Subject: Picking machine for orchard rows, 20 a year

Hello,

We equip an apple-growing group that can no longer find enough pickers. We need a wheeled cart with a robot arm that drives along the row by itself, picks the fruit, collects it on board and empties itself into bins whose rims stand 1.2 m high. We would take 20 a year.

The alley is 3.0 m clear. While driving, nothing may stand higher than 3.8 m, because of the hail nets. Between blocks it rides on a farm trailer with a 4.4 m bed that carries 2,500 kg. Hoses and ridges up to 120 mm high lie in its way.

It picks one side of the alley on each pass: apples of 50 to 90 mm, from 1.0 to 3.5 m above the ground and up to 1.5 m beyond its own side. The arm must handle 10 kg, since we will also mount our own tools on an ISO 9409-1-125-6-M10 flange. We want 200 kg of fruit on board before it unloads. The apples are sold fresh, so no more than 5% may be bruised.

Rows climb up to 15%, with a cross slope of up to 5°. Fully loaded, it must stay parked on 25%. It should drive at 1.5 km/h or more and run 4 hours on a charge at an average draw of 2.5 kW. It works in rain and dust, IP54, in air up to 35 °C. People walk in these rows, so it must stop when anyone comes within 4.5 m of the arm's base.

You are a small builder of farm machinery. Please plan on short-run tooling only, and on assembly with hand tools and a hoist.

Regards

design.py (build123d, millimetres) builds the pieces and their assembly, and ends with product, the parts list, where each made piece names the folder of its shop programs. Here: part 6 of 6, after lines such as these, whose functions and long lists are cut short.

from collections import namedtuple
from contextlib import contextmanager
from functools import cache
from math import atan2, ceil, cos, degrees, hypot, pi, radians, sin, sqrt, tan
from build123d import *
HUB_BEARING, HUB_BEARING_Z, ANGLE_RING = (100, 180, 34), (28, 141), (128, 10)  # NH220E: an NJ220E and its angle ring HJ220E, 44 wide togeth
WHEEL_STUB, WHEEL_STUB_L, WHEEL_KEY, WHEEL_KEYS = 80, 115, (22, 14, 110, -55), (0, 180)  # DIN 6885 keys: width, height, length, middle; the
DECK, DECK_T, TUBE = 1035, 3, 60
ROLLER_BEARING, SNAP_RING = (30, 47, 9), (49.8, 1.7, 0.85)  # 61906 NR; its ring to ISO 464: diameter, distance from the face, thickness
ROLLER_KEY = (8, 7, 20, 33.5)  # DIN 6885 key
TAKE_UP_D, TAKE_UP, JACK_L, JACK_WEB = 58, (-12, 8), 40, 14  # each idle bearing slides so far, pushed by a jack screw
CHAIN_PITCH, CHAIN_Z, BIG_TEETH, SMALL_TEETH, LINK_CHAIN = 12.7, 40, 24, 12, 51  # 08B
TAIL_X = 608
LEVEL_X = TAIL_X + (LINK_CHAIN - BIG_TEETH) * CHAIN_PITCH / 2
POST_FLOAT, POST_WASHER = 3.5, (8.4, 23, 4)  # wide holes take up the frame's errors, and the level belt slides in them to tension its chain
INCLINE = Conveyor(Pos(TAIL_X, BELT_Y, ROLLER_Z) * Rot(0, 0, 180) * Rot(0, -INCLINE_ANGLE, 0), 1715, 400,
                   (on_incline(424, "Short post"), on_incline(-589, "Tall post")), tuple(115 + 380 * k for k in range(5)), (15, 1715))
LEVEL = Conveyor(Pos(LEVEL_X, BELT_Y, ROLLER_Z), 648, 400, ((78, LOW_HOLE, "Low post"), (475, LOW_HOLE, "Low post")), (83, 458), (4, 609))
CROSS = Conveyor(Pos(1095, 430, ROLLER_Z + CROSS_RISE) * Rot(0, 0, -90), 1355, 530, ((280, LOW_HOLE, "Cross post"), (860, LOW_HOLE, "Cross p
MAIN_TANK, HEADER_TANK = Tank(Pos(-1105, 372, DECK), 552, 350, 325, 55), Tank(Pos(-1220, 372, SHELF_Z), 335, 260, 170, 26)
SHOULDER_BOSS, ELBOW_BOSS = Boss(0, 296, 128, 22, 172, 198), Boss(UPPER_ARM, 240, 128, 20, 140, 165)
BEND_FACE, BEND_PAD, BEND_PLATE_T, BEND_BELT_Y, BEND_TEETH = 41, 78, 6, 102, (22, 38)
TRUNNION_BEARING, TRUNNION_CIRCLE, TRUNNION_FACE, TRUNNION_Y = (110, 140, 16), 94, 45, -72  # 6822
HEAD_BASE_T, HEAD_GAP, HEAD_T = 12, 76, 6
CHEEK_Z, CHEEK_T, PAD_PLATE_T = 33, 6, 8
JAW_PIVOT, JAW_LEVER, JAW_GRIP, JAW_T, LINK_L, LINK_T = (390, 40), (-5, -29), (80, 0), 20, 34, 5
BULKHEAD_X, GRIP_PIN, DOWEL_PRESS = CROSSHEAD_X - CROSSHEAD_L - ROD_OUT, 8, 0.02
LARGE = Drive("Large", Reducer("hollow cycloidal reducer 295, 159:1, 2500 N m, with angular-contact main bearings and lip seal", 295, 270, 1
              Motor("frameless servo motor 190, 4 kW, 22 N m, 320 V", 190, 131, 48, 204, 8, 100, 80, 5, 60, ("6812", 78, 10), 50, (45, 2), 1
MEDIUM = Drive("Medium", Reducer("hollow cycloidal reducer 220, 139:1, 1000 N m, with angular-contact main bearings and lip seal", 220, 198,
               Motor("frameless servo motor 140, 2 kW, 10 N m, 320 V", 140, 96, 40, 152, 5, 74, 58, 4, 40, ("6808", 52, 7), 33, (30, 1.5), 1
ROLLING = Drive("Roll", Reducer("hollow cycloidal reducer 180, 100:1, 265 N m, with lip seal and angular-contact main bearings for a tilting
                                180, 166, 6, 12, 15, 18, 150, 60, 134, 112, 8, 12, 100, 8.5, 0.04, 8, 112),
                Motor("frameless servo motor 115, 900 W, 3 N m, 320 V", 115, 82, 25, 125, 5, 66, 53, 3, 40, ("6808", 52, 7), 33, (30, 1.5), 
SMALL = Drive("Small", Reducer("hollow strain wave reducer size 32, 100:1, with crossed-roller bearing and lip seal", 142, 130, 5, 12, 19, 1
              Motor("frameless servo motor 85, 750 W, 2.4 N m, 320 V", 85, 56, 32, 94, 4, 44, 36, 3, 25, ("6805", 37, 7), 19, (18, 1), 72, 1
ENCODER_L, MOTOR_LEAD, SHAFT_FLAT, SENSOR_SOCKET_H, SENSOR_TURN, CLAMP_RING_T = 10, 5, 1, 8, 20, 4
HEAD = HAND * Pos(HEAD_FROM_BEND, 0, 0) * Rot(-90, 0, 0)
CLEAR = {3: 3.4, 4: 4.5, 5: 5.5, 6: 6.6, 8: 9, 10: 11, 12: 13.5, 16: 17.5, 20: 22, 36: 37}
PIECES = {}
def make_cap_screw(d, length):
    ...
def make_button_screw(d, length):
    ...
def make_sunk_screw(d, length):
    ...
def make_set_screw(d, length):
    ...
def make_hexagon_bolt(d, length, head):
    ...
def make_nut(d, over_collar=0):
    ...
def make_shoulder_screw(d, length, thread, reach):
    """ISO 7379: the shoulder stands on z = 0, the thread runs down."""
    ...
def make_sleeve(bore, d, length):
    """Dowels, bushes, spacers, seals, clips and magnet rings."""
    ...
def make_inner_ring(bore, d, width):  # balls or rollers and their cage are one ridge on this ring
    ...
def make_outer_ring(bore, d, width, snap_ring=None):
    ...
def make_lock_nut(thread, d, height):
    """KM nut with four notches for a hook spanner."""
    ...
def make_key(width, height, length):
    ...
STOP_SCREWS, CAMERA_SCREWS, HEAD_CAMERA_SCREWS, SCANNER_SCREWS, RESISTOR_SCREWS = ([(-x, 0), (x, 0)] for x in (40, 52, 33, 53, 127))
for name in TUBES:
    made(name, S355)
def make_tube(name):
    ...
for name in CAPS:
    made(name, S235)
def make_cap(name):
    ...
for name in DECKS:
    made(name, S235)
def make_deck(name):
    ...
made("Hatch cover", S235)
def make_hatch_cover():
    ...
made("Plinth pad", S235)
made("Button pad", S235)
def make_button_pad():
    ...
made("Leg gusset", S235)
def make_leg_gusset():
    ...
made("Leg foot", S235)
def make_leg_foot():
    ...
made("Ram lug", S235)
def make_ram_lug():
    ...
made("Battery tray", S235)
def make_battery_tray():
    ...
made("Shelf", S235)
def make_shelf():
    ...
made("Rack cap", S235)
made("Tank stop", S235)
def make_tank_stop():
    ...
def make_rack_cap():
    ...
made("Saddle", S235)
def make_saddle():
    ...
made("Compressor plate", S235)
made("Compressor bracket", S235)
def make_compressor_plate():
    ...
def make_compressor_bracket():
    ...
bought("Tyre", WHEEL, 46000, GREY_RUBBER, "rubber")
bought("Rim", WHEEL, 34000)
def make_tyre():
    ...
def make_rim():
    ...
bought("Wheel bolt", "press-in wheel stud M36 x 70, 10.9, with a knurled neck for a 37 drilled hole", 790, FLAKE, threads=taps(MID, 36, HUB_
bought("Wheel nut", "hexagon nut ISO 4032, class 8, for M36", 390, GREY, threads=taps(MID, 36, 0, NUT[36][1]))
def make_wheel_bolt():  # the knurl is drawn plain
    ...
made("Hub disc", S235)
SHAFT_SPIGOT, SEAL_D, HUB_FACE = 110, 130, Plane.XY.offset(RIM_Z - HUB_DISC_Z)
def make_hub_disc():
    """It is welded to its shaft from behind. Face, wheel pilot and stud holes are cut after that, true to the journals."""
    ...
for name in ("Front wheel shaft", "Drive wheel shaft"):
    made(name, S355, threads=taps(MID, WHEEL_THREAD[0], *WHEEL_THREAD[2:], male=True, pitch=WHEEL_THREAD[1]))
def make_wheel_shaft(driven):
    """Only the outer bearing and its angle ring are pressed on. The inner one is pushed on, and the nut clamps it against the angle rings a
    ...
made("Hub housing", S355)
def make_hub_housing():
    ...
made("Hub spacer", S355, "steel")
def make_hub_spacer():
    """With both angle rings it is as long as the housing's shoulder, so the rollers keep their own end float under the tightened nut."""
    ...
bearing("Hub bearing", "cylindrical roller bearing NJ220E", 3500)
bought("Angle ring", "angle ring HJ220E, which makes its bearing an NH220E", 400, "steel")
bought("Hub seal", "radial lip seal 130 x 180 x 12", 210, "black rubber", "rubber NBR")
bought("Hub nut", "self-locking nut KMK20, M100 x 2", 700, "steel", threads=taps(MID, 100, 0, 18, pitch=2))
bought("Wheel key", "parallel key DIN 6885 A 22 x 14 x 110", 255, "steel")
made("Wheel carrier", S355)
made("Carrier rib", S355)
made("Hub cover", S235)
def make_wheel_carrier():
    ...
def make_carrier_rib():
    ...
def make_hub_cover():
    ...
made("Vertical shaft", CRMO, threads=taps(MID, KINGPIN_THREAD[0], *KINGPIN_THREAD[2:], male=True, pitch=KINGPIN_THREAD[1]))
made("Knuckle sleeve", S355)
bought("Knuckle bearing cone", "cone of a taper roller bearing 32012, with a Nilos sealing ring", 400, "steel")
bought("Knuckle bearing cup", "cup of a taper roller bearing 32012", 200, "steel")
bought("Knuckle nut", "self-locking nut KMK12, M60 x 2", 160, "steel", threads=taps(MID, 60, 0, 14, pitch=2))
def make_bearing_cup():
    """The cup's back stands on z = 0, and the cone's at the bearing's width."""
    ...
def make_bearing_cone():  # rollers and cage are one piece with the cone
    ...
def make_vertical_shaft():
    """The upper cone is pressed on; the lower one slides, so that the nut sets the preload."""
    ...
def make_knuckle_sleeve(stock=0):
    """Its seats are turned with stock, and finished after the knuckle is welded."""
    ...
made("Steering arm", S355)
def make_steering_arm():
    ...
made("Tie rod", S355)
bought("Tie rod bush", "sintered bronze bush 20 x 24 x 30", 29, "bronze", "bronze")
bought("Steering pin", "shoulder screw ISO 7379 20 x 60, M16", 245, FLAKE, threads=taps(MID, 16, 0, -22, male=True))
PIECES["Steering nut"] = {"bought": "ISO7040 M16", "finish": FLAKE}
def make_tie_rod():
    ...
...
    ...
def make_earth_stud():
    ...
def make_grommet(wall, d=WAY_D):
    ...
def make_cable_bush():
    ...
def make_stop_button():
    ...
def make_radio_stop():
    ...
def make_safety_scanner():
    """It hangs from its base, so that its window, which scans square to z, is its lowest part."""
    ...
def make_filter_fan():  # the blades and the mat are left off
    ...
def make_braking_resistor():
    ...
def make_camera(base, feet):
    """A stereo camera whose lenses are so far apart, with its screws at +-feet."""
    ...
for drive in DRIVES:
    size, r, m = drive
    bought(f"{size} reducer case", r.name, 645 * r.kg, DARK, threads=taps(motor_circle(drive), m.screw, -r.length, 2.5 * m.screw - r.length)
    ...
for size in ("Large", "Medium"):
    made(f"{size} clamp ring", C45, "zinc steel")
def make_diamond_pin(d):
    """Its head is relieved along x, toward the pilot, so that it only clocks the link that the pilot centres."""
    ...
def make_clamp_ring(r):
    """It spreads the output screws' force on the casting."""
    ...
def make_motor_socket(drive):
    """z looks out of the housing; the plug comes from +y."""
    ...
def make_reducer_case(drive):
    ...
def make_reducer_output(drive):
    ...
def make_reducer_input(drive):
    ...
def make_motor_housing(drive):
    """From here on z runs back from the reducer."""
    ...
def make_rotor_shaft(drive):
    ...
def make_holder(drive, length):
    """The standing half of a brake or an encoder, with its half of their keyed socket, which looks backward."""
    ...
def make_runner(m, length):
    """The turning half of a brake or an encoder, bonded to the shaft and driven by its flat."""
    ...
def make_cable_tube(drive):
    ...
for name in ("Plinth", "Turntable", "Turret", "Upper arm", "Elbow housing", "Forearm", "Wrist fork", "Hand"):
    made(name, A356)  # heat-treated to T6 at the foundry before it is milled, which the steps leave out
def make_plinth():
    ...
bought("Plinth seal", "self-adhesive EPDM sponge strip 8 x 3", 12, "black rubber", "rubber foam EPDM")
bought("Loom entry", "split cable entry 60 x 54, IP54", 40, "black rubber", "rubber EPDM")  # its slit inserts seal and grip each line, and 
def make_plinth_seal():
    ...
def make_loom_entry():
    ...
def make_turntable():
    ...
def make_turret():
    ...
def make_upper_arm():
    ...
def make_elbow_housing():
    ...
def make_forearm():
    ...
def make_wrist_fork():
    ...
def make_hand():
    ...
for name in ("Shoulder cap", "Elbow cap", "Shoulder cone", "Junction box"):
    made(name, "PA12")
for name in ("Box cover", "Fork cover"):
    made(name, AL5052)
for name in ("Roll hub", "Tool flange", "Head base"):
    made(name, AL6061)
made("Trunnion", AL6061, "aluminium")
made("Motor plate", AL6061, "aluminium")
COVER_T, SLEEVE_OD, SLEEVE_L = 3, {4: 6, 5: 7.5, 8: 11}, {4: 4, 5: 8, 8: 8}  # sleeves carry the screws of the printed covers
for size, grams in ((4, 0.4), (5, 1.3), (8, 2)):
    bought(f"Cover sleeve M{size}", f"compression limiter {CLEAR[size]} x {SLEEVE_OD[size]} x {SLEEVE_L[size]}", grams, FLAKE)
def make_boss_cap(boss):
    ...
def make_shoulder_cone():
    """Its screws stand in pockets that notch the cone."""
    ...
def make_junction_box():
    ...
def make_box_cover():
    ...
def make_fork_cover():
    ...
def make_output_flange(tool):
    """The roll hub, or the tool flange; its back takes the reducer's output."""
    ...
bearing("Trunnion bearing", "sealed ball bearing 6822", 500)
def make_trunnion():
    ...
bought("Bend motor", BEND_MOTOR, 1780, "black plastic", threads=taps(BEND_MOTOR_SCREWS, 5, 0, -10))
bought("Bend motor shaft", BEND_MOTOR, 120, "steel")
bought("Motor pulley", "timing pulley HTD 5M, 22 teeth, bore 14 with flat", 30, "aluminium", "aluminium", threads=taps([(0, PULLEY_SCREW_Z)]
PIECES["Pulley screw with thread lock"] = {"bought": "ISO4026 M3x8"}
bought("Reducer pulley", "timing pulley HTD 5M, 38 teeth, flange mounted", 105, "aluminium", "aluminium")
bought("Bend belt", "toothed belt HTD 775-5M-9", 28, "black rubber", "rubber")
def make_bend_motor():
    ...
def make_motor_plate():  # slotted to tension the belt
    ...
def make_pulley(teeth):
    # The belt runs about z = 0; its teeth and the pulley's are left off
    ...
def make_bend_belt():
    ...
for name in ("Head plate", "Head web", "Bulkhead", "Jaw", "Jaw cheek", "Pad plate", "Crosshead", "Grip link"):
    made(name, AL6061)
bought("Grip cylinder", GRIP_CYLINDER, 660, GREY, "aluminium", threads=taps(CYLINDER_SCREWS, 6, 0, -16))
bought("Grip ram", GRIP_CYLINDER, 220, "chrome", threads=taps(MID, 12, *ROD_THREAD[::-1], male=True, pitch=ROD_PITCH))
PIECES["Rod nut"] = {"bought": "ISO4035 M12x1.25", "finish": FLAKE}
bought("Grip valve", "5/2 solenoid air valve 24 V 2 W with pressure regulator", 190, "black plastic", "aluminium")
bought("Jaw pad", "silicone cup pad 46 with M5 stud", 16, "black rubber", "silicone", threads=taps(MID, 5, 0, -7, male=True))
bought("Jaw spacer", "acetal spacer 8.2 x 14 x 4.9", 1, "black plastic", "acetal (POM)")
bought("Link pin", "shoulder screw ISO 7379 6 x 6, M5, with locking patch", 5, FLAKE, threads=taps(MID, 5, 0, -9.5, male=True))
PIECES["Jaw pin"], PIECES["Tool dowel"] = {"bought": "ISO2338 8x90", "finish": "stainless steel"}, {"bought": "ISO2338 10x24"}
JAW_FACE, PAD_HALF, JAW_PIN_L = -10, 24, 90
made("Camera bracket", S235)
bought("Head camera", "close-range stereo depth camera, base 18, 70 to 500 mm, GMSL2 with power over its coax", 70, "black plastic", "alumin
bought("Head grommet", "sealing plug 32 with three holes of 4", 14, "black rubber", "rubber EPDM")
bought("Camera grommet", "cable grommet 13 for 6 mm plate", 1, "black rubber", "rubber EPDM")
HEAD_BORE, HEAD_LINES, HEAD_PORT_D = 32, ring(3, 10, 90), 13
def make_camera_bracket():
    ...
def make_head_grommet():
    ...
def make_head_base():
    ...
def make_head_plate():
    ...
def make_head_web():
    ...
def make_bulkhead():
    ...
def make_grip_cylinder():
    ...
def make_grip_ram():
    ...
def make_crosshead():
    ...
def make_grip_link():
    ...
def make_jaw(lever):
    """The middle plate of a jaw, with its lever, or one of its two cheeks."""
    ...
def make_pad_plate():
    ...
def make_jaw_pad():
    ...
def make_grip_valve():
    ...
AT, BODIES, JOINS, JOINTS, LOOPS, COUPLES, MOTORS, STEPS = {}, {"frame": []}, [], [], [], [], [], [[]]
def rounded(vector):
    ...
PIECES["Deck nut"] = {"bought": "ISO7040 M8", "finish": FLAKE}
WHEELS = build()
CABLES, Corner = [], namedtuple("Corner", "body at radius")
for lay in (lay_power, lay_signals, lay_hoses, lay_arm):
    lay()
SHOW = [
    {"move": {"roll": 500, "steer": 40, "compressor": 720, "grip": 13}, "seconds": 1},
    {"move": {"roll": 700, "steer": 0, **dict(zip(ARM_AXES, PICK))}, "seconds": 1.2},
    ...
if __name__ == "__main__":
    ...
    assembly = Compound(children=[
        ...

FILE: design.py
        *[at * make_leg_foot() for at in AT["Leg foot"]],  # Leg foot
        *[at * make_leg_gusset() for at in AT["Leg gusset"]],  # Leg gusset
        *[at * make_wheel_carrier() for at in AT["Wheel carrier"]],  # Wheel carrier
        *[at * make_carrier_rib() for at in AT["Carrier rib"]],  # Carrier rib
        *[at * make_tube("Bumper stay") for at in AT["Bumper stay"]],  # Bumper stay
        AT["Battery tray"][0] * make_battery_tray(),  # Battery tray-1
        AT["Front scanner post"][0] * make_tube("Front scanner post"),  # Front scanner post-1
        AT["Rear scanner post"][0] * make_tube("Rear scanner post"),  # Rear scanner post-1
        *[at * make_tube("Scanner beam") for at in AT["Scanner beam"]],  # Scanner beam
        *[at * make_cap("Scanner beam cap") for at in AT["Scanner beam cap"]],  # Scanner beam cap
        *[at * make_button_pad() for at in AT["Button pad"]],  # Button pad
        *[at * make_tube("Drop post") for at in AT["Drop post"]],  # Drop post
        *[at * make_tube("Bumper") for at in AT["Bumper"]],  # Bumper
        *[at * make_cap("Bumper cap") for at in AT["Bumper cap"]],  # Bumper cap
        *[at * make_ram_lug() for at in AT["Ram lug"]],  # Ram lug
        AT["Rear deck"][0] * make_deck("Rear deck"),  # Rear deck-1
        AT["Middle deck"][0] * make_deck("Middle deck"),  # Middle deck-1
        AT["Front deck"][0] * make_deck("Front deck"),  # Front deck-1
        AT["Outrigger deck"][0] * make_deck("Outrigger deck"),  # Outrigger deck-1
        AT["Compressor bracket"][0] * make_compressor_bracket(),  # Compressor bracket-1
        AT["Compressor plate"][0] * make_compressor_plate(),  # Compressor plate-1
        AT["Saddle"][0] * make_saddle(),  # Saddle-1
        *[at * make_tank_stop() for at in AT["Tank stop"]],  # Tank stop
        *[at * make_tube("Rack post") for at in AT["Rack post"]],  # Rack post
        *[at * make_rack_cap() for at in AT["Rack cap"]],  # Rack cap
        *[at * make_post_foot() for at in AT["Post foot"]],  # Post foot
        *[at * make_tube("Short post") for at in AT["Short post"]],  # Short post
        *[at * make_post_gusset() for at in AT["Post gusset"]],  # Post gusset
        *[at * make_tube("Tall post") for at in AT["Tall post"]],  # Tall post
        *[at * make_tube("Low post") for at in AT["Low post"]],  # Low post
        *[at * make_tube("Cross post") for at in AT["Cross post"]],  # Cross post
        *[at * make_hopper_slope() for at in AT["Hopper slope"]],  # Hopper slope
        *[at * make_tube("Hopper lip") for at in AT["Hopper lip"]],  # Hopper lip
        *[at * make_hopper_frame(False) for at in AT["Hopper frame"]],  # Hopper frame
        *[at * make_hopper_side() for at in AT["Hopper side"]],  # Hopper side
        *[at * make_hopper_lug() for at in AT["Hopper lug"]],  # Hopper lug
        AT["Curtain bar"][0] * make_curtain_bar(),  # Curtain bar-1
        AT["Curtain"][0] * make_curtain(),  # Curtain-1
        *[at * make_liner("Slope liner") for at in AT["Slope liner"]],  # Slope liner
        *[at * make_liner("Side liner") for at in AT["Side liner"]],  # Side liner
        *[at * make_vertical_shaft() for at in AT["Vertical shaft"]],  # Vertical shaft
        *[at * make_knuckle_sleeve() for at in AT["Knuckle sleeve"]],  # Knuckle sleeve
        *[at * make_steering_arm() for at in AT["Steering arm"]],  # Steering arm
        *[at * make_bearing_cone() for at in AT["Knuckle bearing cone"]],  # Knuckle bearing cone
        *[at * make_bearing_cup() for at in AT["Knuckle bearing cup"]],  # Knuckle bearing cup
        *[at * make_lock_nut(60, 76, 14) for at in AT["Knuckle nut"]],  # Knuckle nut
        AT["Tie rod"][0] * make_tie_rod(),  # Tie rod-1
        *[at * make_sleeve(20, 24.06, STEERING_RAM.width) for at in AT["Tie rod bush"]],  # Tie rod bush
        AT["Steering barrel"][0] * make_barrel(STEERING_RAM),  # Steering barrel-1
        AT["Steering ram"][0] * make_ram(STEERING_RAM),  # Steering ram-1
        *[at * make_shoulder_screw(20, 60, 16, 22) for at in AT["Steering pin"]],  # Steering pin
        *[at * make_nut(16, 19.6) for at in AT["Steering nut"]],  # Steering nut
        *[at * make_hub_housing() for at in AT["Hub housing"]],  # Hub housing
        *[at * make_inner_ring(*HUB_BEARING) for at in AT["Hub bearing inner ring"]],  # Hub bearing inner ring
        *[at * make_outer_ring(*HUB_BEARING) for at in AT["Hub bearing outer ring"]],  # Hub bearing outer ring
        *[at * make_sleeve(SEAL_D, HUB_BEARING[1], 12) for at in AT["Hub seal"]],  # Hub seal
        *[at * make_sleeve(HUB_BEARING[0] + 0.02, *ANGLE_RING) for at in AT["Angle ring"]],  # Angle ring
        *[at * make_hub_spacer() for at in AT["Hub spacer"]],  # Hub spacer
        *[at * make_wheel_shaft(True) for at in AT["Drive wheel shaft"]],  # Drive wheel shaft
        *[at * make_hub_disc() for at in AT["Hub disc"]],  # Hub disc
        *[at * make_wheel_bolt() for at in AT["Wheel bolt"]],  # Wheel bolt
        *[at * make_lock_nut(100, 128, 18) for at in AT["Hub nut"]],  # Hub nut
        *[at * make_key(*WHEEL_KEY[:3]) for at in AT["Wheel key"]],  # Wheel key
        *[at * make_wheel_reducer_case() for at in AT["Wheel reducer case"]],  # Wheel reducer case
        *[at * make_wheel_reducer_carrier() for at in AT["Wheel reducer carrier"]],  # Wheel reducer carrier
        *[at * make_wheel_reducer_sun() for at in AT["Wheel reducer sun"]],  # Wheel reducer sun
        *[at * make_flanged_motor(88, 150, 25) for at in AT["Travel motor"]],  # Travel motor
        *[at * make_motor_shaft(25, 50) for at in AT["Travel motor shaft"]],  # Travel motor shaft
        *[at * make_tyre() for at in AT["Tyre"]],  # Tyre
        *[at * make_rim() for at in AT["Rim"]],  # Rim
        *[at * make_nut(36) for at in AT["Wheel nut"]],  # Wheel nut
        *[at * make_wheel_shaft(False) for at in AT["Front wheel shaft"]],  # Front wheel shaft
        *[at * make_hub_cover() for at in AT["Hub cover"]],  # Hub cover
        *[at * make_cable_bush() for at in AT["Cable bush"]],  # Cable bush
        AT["Braking resistor"][0] * make_braking_resistor(),  # Braking resistor-1
        *[at * make_grommet(DECK_T) for at in AT["Deck grommet"]],  # Deck grommet
        AT["Air receiver"][0] * make_air_receiver(),  # Air receiver-1
        AT["Main oil tank"][0] * make_tank(MAIN_TANK),  # Main oil tank-1
        *[at * make_tank_fitting(False) for at in AT["Tank fitting"]],  # Tank fitting
        *[at * make_ball_valve(True) for at in AT["Suction valve"]],  # Suction valve
        AT["Drain cock"][0] * make_ball_valve(False),  # Drain cock-1
        AT["Level switch"][0] * make_level_switch(),  # Level switch-1
        AT["Hand hole neck"][0] * make_hand_hole_neck(),  # Hand hole neck-1
        AT["Hand hole cap"][0] * make_hand_hole_cap(),  # Hand hole cap-1
        *[at * make_sight_glass() for at in AT["Sight glass"]],  # Sight glass
        *[at * make_strap(MAIN_TANK) for at in AT["Main tank strap"]],  # Main tank strap
        *[at * make_strap_liner(MAIN_TANK) for at in AT["Main strap liner"]],  # Main strap liner
        *[at * make_tank_pad() for at in AT["Tank pad"]],  # Tank pad
        *[at * make_nut(8, 9.2) for at in AT["Deck nut"]],  # Deck nut
        AT["Shelf"][0] * make_shelf(),  # Shelf-1
        AT["Header oil tank"][0] * make_tank(HEADER_TANK),  # Header oil tank-1
        AT["Filler"][0] * make_tank_fitting(True),  # Filler-1
        *[at * make_strap(HEADER_TANK) for at in AT["Header tank strap"]],  # Header tank strap
        *[at * make_strap_liner(HEADER_TANK) for at in AT["Header strap liner"]],  # Header strap liner
        AT["Compressor"][0] * make_compressor(),  # Compressor-1
        AT["Compressor flywheel"][0] * make_compressor_flywheel(),  # Compressor flywheel-1
        AT["Compressor motor"][0] * make_flanged_motor(66, 125, 16),  # Compressor motor-1
        AT["Compressor motor shaft"][0] * make_motor_shaft(16, 34),  # Compressor motor shaft-1
        *[at * make_pump_motor() for at in AT["Pump motor"]],  # Pump motor
        AT["Travel pump"][0] * make_travel_pump(),  # Travel pump-1
        AT["Service pump"][0] * make_service_pump(),  # Service pump-1
        AT["Valve block"][0] * make_valve_block(),  # Valve block-1
        AT["Oil cooler"][0] * make_oil_cooler(),  # Oil cooler-1
        AT["Steering unit"][0] * make_steering_unit(),  # Steering unit-1
        AT["Control box"][0] * make_control_box(),  # Control box-1
        *[at * make_grommet(BOX_WALL) for at in AT["Box grommet"]],  # Box grommet
        AT["Mounting plate"][0] * make_mounting_plate(),  # Mounting plate-1
        AT["Earth stud"][0] * make_earth_stud(),  # Earth stud-1
        *[at * make_board_spacer() for at in AT["Board spacer"]],  # Board spacer
        AT["Valve board"][0] * make_valve_board(),  # Valve board-1
        AT["Insulation monitor"][0] * make_gear("Insulation monitor"),  # Insulation monitor-1
        AT["Servo drives"][0] * make_gear("Servo drives"),  # Servo drives-1
        AT["Inverter"][0] * make_gear("Inverter"),  # Inverter-1
        AT["Computer"][0] * make_gear("Computer"),  # Computer-1
        AT["Converter"][0] * make_gear("Converter"),  # Converter-1
        AT["Safety controller"][0] * make_gear("Safety controller"),  # Safety controller-1
        AT["Control box lid"][0] * make_control_box_lid(),  # Control box lid-1
        *[at * make_stop_button() for at in AT["Stop button"]],  # Stop button
        AT["Radio stop"][0] * make_radio_stop(),  # Radio stop-1
        AT["Filter fan"][0] * make_filter_fan(),  # Filter fan-1

        *[at * make_safety_scanner() for at in AT["Safety scanner"]],  # Safety scanner
        *[at * make_camera(56, CAMERA_SCREWS[1][0]) for at in AT["Camera"]],  # Camera
        AT["Battery"][0] * make_battery(),  # Battery-1
        AT["Disconnect unit"][0] * make_disconnect_unit(),  # Disconnect unit-1
        *[at * make_hopper_frame(True) for at in AT["Gate frame"]],  # Gate frame
        *[at * make_shoulder_screw(12, 12, 10, 16) for at in AT["Hopper pivot pin"]],  # Hopper pivot pin
        *[at * make_barrel(HOPPER_CYLINDER) for at in AT["Hopper barrel"]],  # Hopper barrel
        *[at * make_ram(HOPPER_CYLINDER) for at in AT["Hopper ram"]],  # Hopper ram
        *[at * make_shoulder_screw(16, 40, 12, 18) for at in AT["Hopper ram pin"]],  # Hopper ram pin
        *[at * make_belt_motor() for at in AT["Belt motor"]],  # Belt motor
        *[at * make_motor_shaft(16, 30) for at in AT["Belt motor shaft"]],  # Belt motor shaft
        *[at * make_sprocket(SMALL_TEETH) for at in AT["Motor sprocket"]],  # Motor sprocket
        *[at * make_set_screw(6, 10) for at in AT["Sprocket screw with thread lock"]],  # Sprocket screw with thread lock
        *[at * make_side_plate(LEVEL) for at in AT["Level side plate"]],  # Level side plate
        *[at * make_roller_tube(INCLINE.width) for at in AT["Roller tube"]],  # Roller tube
        *[at * make_roller_end(False) for at in AT["Roller end"]],  # Roller end
        *[at * make_roller_end(True) for at in AT["Roller drive end"]],  # Roller drive end
        AT["Level bed"][0] * make_bed(LEVEL),  # Level bed-1
        *[at * make_bed_bar(INCLINE.width) for at in AT["Bed bar"]],  # Bed bar
        *[at * make_take_up_bush() for at in AT["Take-up bush"]],  # Take-up bush
        *[at * make_hexagon_bolt(6, JACK_L, 4) for at in AT["Jack screw"]],  # Jack screw
        *[at * make_nut(6) for at in AT["Jack nut"]],  # Jack nut
        *[at * make_sleeve(*POST_WASHER) for at in AT["Post washer"]],  # Post washer
        *[at * make_inner_ring(*ROLLER_BEARING) for at in AT["Roller bearing inner ring"]],  # Roller bearing inner ring
        *[at * make_outer_ring(*ROLLER_BEARING, SNAP_RING) for at in AT["Roller bearing outer ring"]],  # Roller bearing outer ring
        *[at * make_circlip() for at in AT["Circlip"]],  # Circlip
        *[at * make_key(*ROLLER_KEY[:3]) for at in AT["Roller key"]],  # Roller key
        *[at * make_sprocket(BIG_TEETH) for at in AT["Roller sprocket"]],  # Roller sprocket
        AT["Level belt"][0] * make_belt(LEVEL),  # Level belt-1
        AT["Transfer plate"][0] * make_transfer_plate(),  # Transfer plate-1
        AT["Level guard"][0] * make_guard(LEVEL),  # Level guard-1
        *[at * make_guard_bracket() for at in AT["Guard bracket"]],  # Guard bracket
        *[at * make_side_plate(INCLINE) for at in AT["Incline side plate"]],  # Incline side plate
        AT["Incline bed"][0] * make_bed(INCLINE),  # Incline bed-1
        AT["Incline belt"][0] * make_belt(INCLINE),  # Incline belt-1
        *[at * make_guard(INCLINE) for at in AT["Incline guard"]],  # Incline guard
        *[at * make_side_plate(CROSS) for at in AT["Cross side plate"]],  # Cross side plate
        *[at * make_roller_tube(CROSS.width) for at in AT["Wide roller tube"]],  # Wide roller tube
        AT["Cross bed"][0] * make_bed(CROSS),  # Cross bed-1
        *[at * make_bed_bar(CROSS.width) for at in AT["Wide bed bar"]],  # Wide bed bar
        AT["Cross belt"][0] * make_belt(CROSS),  # Cross belt-1
        *[at * make_guard(CROSS) for at in AT["Cross guard"]],  # Cross guard
        AT["Incline chain"][0] * make_chain(SMALL_TEETH, INCLINE_CHAIN_L),  # Incline chain-1
        AT["Cross chain"][0] * make_chain(SMALL_TEETH, CROSS_CHAIN_L),  # Cross chain-1
        AT["Link chain"][0] * make_chain(BIG_TEETH, LEVEL_X - TAIL_X),  # Link chain-1
        AT["Plinth"][0] * make_plinth(),  # Plinth-1
        AT["Plinth seal"][0] * make_plinth_seal(),  # Plinth seal-1
        AT["Loom entry"][0] * make_loom_entry(),  # Loom entry-1
        AT["Hatch cover"][0] * make_hatch_cover(),  # Hatch cover-1
        *[at * make_reducer_case(LARGE) for at in AT["Large reducer case"]],  # Large reducer case
        *[at * make_reducer_output(LARGE) for at in AT["Large reducer output"]],  # Large reducer output
        *[at * make_reducer_input(LARGE) for at in AT["Large reducer input"]],  # Large reducer input
        *[at * make_cable_tube(LARGE) for at in AT["Large cable tube"]],  # Large cable tube
        *[at * make_rotor_shaft(LARGE) for at in AT["Large rotor shaft"]],  # Large rotor shaft
        *[at * make_sleeve(LARGE.motor.hub, LARGE.motor.air - 1.2, LARGE.motor.stack - 2) for at in AT["Large rotor"]],  # Large rotor
        *[at * make_motor_housing(LARGE) for at in AT["Large motor housing"]],  # Large motor housing
        *[at * make_inner_ring(LARGE.motor.journal, *LARGE.motor.bearing[1:]) for at in AT["Large rotor bearing inner ring"]],  # Large rotor bearing inner ring
        *[at * make_outer_ring(LARGE.motor.journal, *LARGE.motor.bearing[1:]) for at in AT["Large rotor bearing outer ring"]],  # Large rotor bearing outer ring
        *[at * make_sleeve(LARGE.motor.air, LARGE.motor.stator - 0.05, LARGE.motor.stack) for at in AT["Large stator"]],  # Large stator
        *[at * make_holder(LARGE, LARGE.motor.brake_l) for at in AT["Large brake body"]],  # Large brake body
        *[at * make_runner(LARGE.motor, LARGE.motor.brake_l) for at in AT["Large brake disc"]],  # Large brake disc
        *[at * make_holder(LARGE, ENCODER_L) for at in AT["Large encoder head"]],  # Large encoder head
        *[at * make_runner(LARGE.motor, ENCODER_L) for at in AT["Large encoder ring"]],  # Large encoder ring
        *[at * make_motor_socket(LARGE) for at in AT["Large motor socket"]],  # Large motor socket
        *[at * make_clamp_ring(LARGE.reducer) for at in AT["Large clamp ring"]],  # Large clamp ring
        AT["Turntable"][0] * make_turntable(),  # Turntable-1
        AT["Turret"][0] * make_turret(),  # Turret-1
        AT["Shoulder cone"][0] * make_shoulder_cone(),  # Shoulder cone-1
        *[at * make_sleeve(CLEAR[8], SLEEVE_OD[8], SLEEVE_L[8]) for at in AT["Cover sleeve M8"]],  # Cover sleeve M8
        AT["Junction box"][0] * make_junction_box(),  # Junction box-1
        *[at * make_sleeve(CLEAR[5], SLEEVE_OD[5], SLEEVE_L[5]) for at in AT["Cover sleeve M5"]],  # Cover sleeve M5
        AT["Upper arm"][0] * make_upper_arm(),  # Upper arm-1
        AT["Elbow housing"][0] * make_elbow_housing(),  # Elbow housing-1
        AT["Medium reducer case"][0] * make_reducer_case(MEDIUM),  # Medium reducer case-1
        AT["Medium reducer output"][0] * make_reducer_output(MEDIUM),  # Medium reducer output-1
        AT["Medium reducer input"][0] * make_reducer_input(MEDIUM),  # Medium reducer input-1
        AT["Medium cable tube"][0] * make_cable_tube(MEDIUM),  # Medium cable tube-1
        AT["Medium rotor shaft"][0] * make_rotor_shaft(MEDIUM),  # Medium rotor shaft-1
        AT["Medium rotor"][0] * make_sleeve(MEDIUM.motor.hub, MEDIUM.motor.air - 1.2, MEDIUM.motor.stack - 2),  # Medium rotor-1
        AT["Medium motor housing"][0] * make_motor_housing(MEDIUM),  # Medium motor housing-1
        AT["Medium rotor bearing inner ring"][0] * make_inner_ring(MEDIUM.motor.journal, *MEDIUM.motor.bearing[1:]),  # Medium rotor bearing inner ring-1
        AT["Medium rotor bearing outer ring"][0] * make_outer_ring(MEDIUM.motor.journal, *MEDIUM.motor.bearing[1:]),  # Medium rotor bearing outer ring-1
        AT["Medium stator"][0] * make_sleeve(MEDIUM.motor.air, MEDIUM.motor.stator - 0.05, MEDIUM.motor.stack),  # Medium stator-1
        AT["Medium brake body"][0] * make_holder(MEDIUM, MEDIUM.motor.brake_l),  # Medium brake body-1
        AT["Medium brake disc"][0] * make_runner(MEDIUM.motor, MEDIUM.motor.brake_l),  # Medium brake disc-1
        AT["Medium encoder head"][0] * make_holder(MEDIUM, ENCODER_L),  # Medium encoder head-1
        AT["Medium encoder ring"][0] * make_runner(MEDIUM.motor, ENCODER_L),  # Medium encoder ring-1
        AT["Medium motor socket"][0] * make_motor_socket(MEDIUM),  # Medium motor socket-1
        AT["Medium clamp ring"][0] * make_clamp_ring(MEDIUM.reducer),  # Medium clamp ring-1
        AT["Roll reducer case"][0] * make_reducer_case(ROLLING),  # Roll reducer case-1
        AT["Roll reducer output"][0] * make_reducer_output(ROLLING),  # Roll reducer output-1
        AT["Roll reducer input"][0] * make_reducer_input(ROLLING),  # Roll reducer input-1
        AT["Roll cable tube"][0] * make_cable_tube(ROLLING),  # Roll cable tube-1
        AT["Roll rotor shaft"][0] * make_rotor_shaft(ROLLING),  # Roll rotor shaft-1
        AT["Roll rotor"][0] * make_sleeve(ROLLING.motor.hub, ROLLING.motor.air - 1.2, ROLLING.motor.stack - 2),  # Roll rotor-1
        AT["Roll motor housing"][0] * make_motor_housing(ROLLING),  # Roll motor housing-1
        AT["Roll rotor bearing inner ring"][0] * make_inner_ring(ROLLING.motor.journal, *ROLLING.motor.bearing[1:]),  # Roll rotor bearing inner ring-1
        AT["Roll rotor bearing outer ring"][0] * make_outer_ring(ROLLING.motor.journal, *ROLLING.motor.bearing[1:]),  # Roll rotor bearing outer ring-1
        AT["Roll stator"][0] * make_sleeve(ROLLING.motor.air, ROLLING.motor.stator - 0.05, ROLLING.motor.stack),  # Roll stator-1
        AT["Roll brake body"][0] * make_holder(ROLLING, ROLLING.motor.brake_l),  # Roll brake body-1
        AT["Roll brake disc"][0] * make_runner(ROLLING.motor, ROLLING.motor.brake_l),  # Roll brake disc-1
        AT["Roll encoder head"][0] * make_holder(ROLLING, ENCODER_L),  # Roll encoder head-1
        AT["Roll encoder ring"][0] * make_runner(ROLLING.motor, ENCODER_L),  # Roll encoder ring-1
        AT["Roll motor socket"][0] * make_motor_socket(ROLLING),  # Roll motor socket-1
        *[at * make_reducer_case(SMALL) for at in AT["Small reducer case"]],  # Small reducer case
        *[at * make_reducer_output(SMALL) for at in AT["Small reducer output"]],  # Small reducer output
        *[at * make_reducer_input(SMALL) for at in AT["Small reducer input"]],  # Small reducer input
        *[at * make_cable_tube(SMALL) for at in AT["Small cable tube"]],  # Small cable tube
        *[at * make_rotor_shaft(SMALL) for at in AT["Small rotor shaft"]],  # Small rotor shaft
        *[at * make_sleeve(SMALL.motor.hub, SMALL.motor.air - 1.2, SMALL.motor.stack - 2) for at in AT["Small rotor"]],  # Small rotor
        *[at * make_motor_housing(SMALL) for at in AT["Small motor housing"]],  # Small motor housing
        *[at * make_inner_ring(SMALL.motor.journal, *SMALL.motor.bearing[1:]) for at in AT["Small rotor bearing inner ring"]],  # Small rotor bearing inner ring
        *[at * make_outer_ring(SMALL.motor.journal, *SMALL.motor.bearing[1:]) for at in AT["Small rotor bearing outer ring"]],  # Small rotor bearing outer ring
        *[at * make_sleeve(SMALL.motor.air, SMALL.motor.stator - 0.05, SMALL.motor.stack) for at in AT["Small stator"]],  # Small stator
        *[at * make_holder(SMALL, SMALL.motor.brake_l) for at in AT["Small brake body"]],  # Small brake body
        *[at * make_runner(SMALL.motor, SMALL.motor.brake_l) for at in AT["Small brake disc"]],  # Small brake disc
        *[at * make_holder(SMALL, ENCODER_L) for at in AT["Small encoder head"]],  # Small encoder head
        *[at * make_runner(SMALL.motor, ENCODER_L) for at in AT["Small encoder ring"]],  # Small encoder ring
        AT["Small motor socket"][0] * make_motor_socket(SMALL),  # Small motor socket-1
        *[at * make_diamond_pin(6) for at in AT["Diamond pin 6"]],  # Diamond pin 6
        *[at * make_diamond_pin(8) for at in AT["Diamond pin 8"]],  # Diamond pin 8
        *[at * make_diamond_pin(12) for at in AT["Diamond pin 12"]],  # Diamond pin 12
        AT["Box cover"][0] * make_box_cover(),  # Box cover-1
        AT["Shoulder cap"][0] * make_boss_cap(SHOULDER_BOSS),  # Shoulder cap-1
        *[at * make_sleeve(CLEAR[4], SLEEVE_OD[4], SLEEVE_L[4]) for at in AT["Cover sleeve M4"]],  # Cover sleeve M4
        AT["Elbow cap"][0] * make_boss_cap(ELBOW_BOSS),  # Elbow cap-1
        AT["Roll hub"][0] * make_output_flange(False),  # Roll hub-1
        AT["Forearm"][0] * make_forearm(),  # Forearm-1
        AT["Wrist fork"][0] * make_wrist_fork(),  # Wrist fork-1
        AT["Hand"][0] * make_hand(),  # Hand-1
        AT["Trunnion bearing inner ring"][0] * make_inner_ring(*TRUNNION_BEARING),  # Trunnion bearing inner ring-1
        AT["Trunnion bearing outer ring"][0] * make_outer_ring(*TRUNNION_BEARING),  # Trunnion bearing outer ring-1
        AT["Trunnion"][0] * make_trunnion(),  # Trunnion-1
        AT["Bend motor"][0] * make_bend_motor(),  # Bend motor-1
        AT["Bend motor shaft"][0] * make_motor_shaft(14, 30),  # Bend motor shaft-1
        AT["Motor plate"][0] * make_motor_plate(),  # Motor plate-1
        AT["Motor pulley"][0] * make_pulley(BEND_TEETH[0]),  # Motor pulley-1
        AT["Pulley screw with thread lock"][0] * make_set_screw(3, 8),  # Pulley screw with thread lock-1
        AT["Reducer pulley"][0] * make_pulley(BEND_TEETH[1]),  # Reducer pulley-1
        AT["Bend belt"][0] * make_bend_belt(),  # Bend belt-1
        *[at * make_fork_cover() for at in AT["Fork cover"]],  # Fork cover
        AT["Tool flange"][0] * make_output_flange(True),  # Tool flange-1
        AT["Tool dowel"][0] * make_sleeve(0, 10, 24),  # Tool dowel-1
        AT["Head base"][0] * make_head_base(),  # Head base-1
        *[at * make_head_plate() for at in AT["Head plate"]],  # Head plate
        AT["Head web"][0] * make_head_web(),  # Head web-1
        AT["Bulkhead"][0] * make_bulkhead(),  # Bulkhead-1
        AT["Grip cylinder"][0] * make_grip_cylinder(),  # Grip cylinder-1
        AT["Grip ram"][0] * make_grip_ram(),  # Grip ram-1
        AT["Rod nut"][0] * make_nut(12),  # Rod nut-1
        AT["Crosshead"][0] * make_crosshead(),  # Crosshead-1
        *[at * make_pad_plate() for at in AT["Pad plate"]],  # Pad plate
        *[at * make_jaw(True) for at in AT["Jaw"]],  # Jaw
        *[at * make_jaw(False) for at in AT["Jaw cheek"]],  # Jaw cheek
        *[at * make_jaw_pad() for at in AT["Jaw pad"]],  # Jaw pad
        *[at * make_grip_link() for at in AT["Grip link"]],  # Grip link
        *[at * make_sleeve(8.2, 14, HEAD_GAP / 2 - CHEEK_Z - 0.1) for at in AT["Jaw spacer"]],  # Jaw spacer
        *[at * make_sleeve(0, GRIP_PIN, JAW_PIN_L) for at in AT["Jaw pin"]],  # Jaw pin
        *[at * make_shoulder_screw(6, 6, 5, 9.5) for at in AT["Link pin"]],  # Link pin
        AT["Grip valve"][0] * make_grip_valve(),  # Grip valve-1
        AT["Head grommet"][0] * make_head_grommet(),  # Head grommet-1
        AT["Camera grommet"][0] * make_grommet(HEAD_T, HEAD_PORT_D),  # Camera grommet-1
        AT["Camera bracket"][0] * make_camera_bracket(),  # Camera bracket-1
        AT["Head camera"][0] * make_camera(18, HEAD_CAMERA_SCREWS[1][0]),  # Head camera-1
        *[at * make_button_screw(4, 6) for at in AT["Button screw M4x6 with thread lock"]],  # Button screw M4x6 with thread lock
        *[at * make_button_screw(4, 10) for at in AT["Button screw M4x10 with thread lock"]],  # Button screw M4x10 with thread lock
        *[at * make_button_screw(5, 10) for at in AT["Button screw M5x10 with thread lock"]],  # Button screw M5x10 with thread lock
        *[at * make_button_screw(6, 10) for at in AT["Button screw M6x10 with thread lock"]],  # Button screw M6x10 with thread lock
        *[at * make_button_screw(6, 16) for at in AT["Button screw M6x16 with thread lock"]],  # Button screw M6x16 with thread lock
        *[at * make_button_screw(8, 16) for at in AT["Button screw M8x16 with thread lock"]],  # Button screw M8x16 with thread lock
        *[at * make_button_screw(8, 45) for at in AT["Button screw M8x45 with thread lock"]],  # Button screw M8x45 with thread lock
        *[at * make_cap_screw(3, 6) for at in AT["Cap screw M3x6 with thread lock"]],  # Cap screw M3x6 with thread lock
        *[at * make_cap_screw(3, 12) for at in AT["Cap screw M3x12 with thread lock"]],  # Cap screw M3x12 with thread lock
        *[at * make_cap_screw(3, 35) for at in AT["Cap screw M3x35 with thread lock"]],  # Cap screw M3x35 with thread lock
        *[at * make_cap_screw(4, 12) for at in AT["Cap screw M4x12 with thread lock"]],  # Cap screw M4x12 with thread lock
        *[at * make_cap_screw(4, 16) for at in AT["Cap screw M4x16 with thread lock"]],  # Cap screw M4x16 with thread lock
        *[at * make_cap_screw(4, 40) for at in AT["Cap screw M4x40 with thread lock"]],  # Cap screw M4x40 with thread lock
        *[at * make_cap_screw(5, 10) for at in AT["Cap screw M5x10 with thread lock"]],  # Cap screw M5x10 with thread lock
        *[at * make_cap_screw(5, 10) for at in AT["Cap screw M5x10 with nylon patch"]],  # Cap screw M5x10 with nylon patch
        *[at * make_cap_screw(5, 12) for at in AT["Cap screw M5x12 with thread lock"]],  # Cap screw M5x12 with thread lock
        *[at * make_cap_screw(5, 16) for at in AT["Cap screw M5x16 with thread lock"]],  # Cap screw M5x16 with thread lock
        *[at * make_cap_screw(5, 20) for at in AT["Cap screw M5x20 with thread lock"]],  # Cap screw M5x20 with thread lock
        *[at * make_cap_screw(5, 25) for at in AT["Cap screw M5x25 with thread lock"]],  # Cap screw M5x25 with thread lock
        *[at * make_cap_screw(5, 40) for at in AT["Cap screw M5x40 with thread lock"]],  # Cap screw M5x40 with thread lock
        *[at * make_cap_screw(5, 45) for at in AT["Cap screw M5x45 with thread lock"]],  # Cap screw M5x45 with thread lock
        *[at * make_cap_screw(6, 20) for at in AT["Cap screw M6x20 with thread lock"]],  # Cap screw M6x20 with thread lock
        *[at * make_cap_screw(6, 30) for at in AT["Cap screw M6x30 with thread lock"]],  # Cap screw M6x30 with thread lock
        *[at * make_cap_screw(8, 16) for at in AT["Cap screw M8x16 with thread lock"]],  # Cap screw M8x16 with thread lock
        *[at * make_cap_screw(8, 20) for at in AT["Cap screw M8x20 with thread lock"]],  # Cap screw M8x20 with thread lock
        *[at * make_cap_screw(8, 25) for at in AT["Cap screw M8x25 with thread lock"]],  # Cap screw M8x25 with thread lock
        *[at * make_cap_screw(8, 30) for at in AT["Cap screw M8x30 with thread lock"]],  # Cap screw M8x30 with thread lock
        *[at * make_cap_screw(8, 45) for at in AT["Cap screw M8x45 with thread lock"]],  # Cap screw M8x45 with thread lock
        *[at * make_cap_screw(10, 20) for at in AT["Cap screw M10x20 with thread lock"]],  # Cap screw M10x20 with thread lock
        *[at * make_cap_screw(10, 30) for at in AT["Cap screw M10x30 with thread lock"]],  # Cap screw M10x30 with thread lock
        *[at * make_cap_screw(10, 40) for at in AT["Cap screw M10x40 with thread lock"]],  # Cap screw M10x40 with thread lock
        *[at * make_cap_screw(10, 50) for at in AT["Cap screw M10x50 with thread lock"]],  # Cap screw M10x50 with thread lock
        *[at * make_cap_screw(12, 35) for at in AT["Cap screw M12x35 with thread lock"]],  # Cap screw M12x35 with thread lock
        *[at * make_cap_screw(12, 45) for at in AT["Cap screw M12x45 with thread lock"]],  # Cap screw M12x45 with thread lock
        *[at * make_cap_screw(12, 55) for at in AT["Cap screw M12x55 with thread lock"]],  # Cap screw M12x55 with thread lock
        *[at * make_cap_screw(12, 60) for at in AT["Cap screw M12x60 with thread lock"]],  # Cap screw M12x60 with thread lock
        *[at * make_cap_screw(20, 60) for at in AT["Cap screw M20x60 with thread lock"]],  # Cap screw M20x60 with thread lock
        *[at * make_sunk_screw(4, 12) for at in AT["Sunk screw M4x12 with thread lock"]],  # Sunk screw M4x12 with thread lock
        *[at * make_sunk_screw(6, 25) for at in AT["Sunk screw M6x25 with thread lock"]],  # Sunk screw M6x25 with thread lock
        *[at * make_sunk_screw(6, 30) for at in AT["Sunk screw M6x30 with thread lock"]],  # Sunk screw M6x30 with thread lock
        *[at * make_sunk_screw(10, 45) for at in AT["Sunk screw M10x45 with thread lock"]],  # Sunk screw M10x45 with thread lock
    ])

    product = {
        "name": "wheeled fruit picking robot with a six-axis arm, belts and hopper",
        "yearly": 20,
        "pieces": PIECES,
        "bodies": BODIES,
        "joins": JOINS,
        "joints": JOINTS,
        "loops": LOOPS,
        "couples": COUPLES,
        "drives": MOTORS,
        # The payload is the arm's rating; a fruit weighs under 1 kg and comes off with about 40 N.
        "tools": [{"on": "Head plate-1", "at": rounded((HEAD * Pos(JAW_PIVOT[0] + JAW_GRIP[0], 0, 0)).position), "payload_kg": 10}],
        "rolls": {"along": [1, 0, 0], "wheels": WHEELS},
        "cables": CABLES,
        "order": STEPS[0],
        "carries": [{"on": ["Hopper slope-1", "Hopper slope-2"], "newtons": 2000}],
        # IP54 holds for the control box and the arm, which is sealed at the plinth and at the head; pumps, chains and flywheel stand in the open
        "spec": {"grams": 2100000, "size": [None, None, 3430], "volts": 51.2, "watts": 2500, "run_hours": 4, "ip": 54, "use": "vehicle, outdoor", "mates": [["Tool flange-1", "PCD 125"]]},
        "show": SHOW,
    }
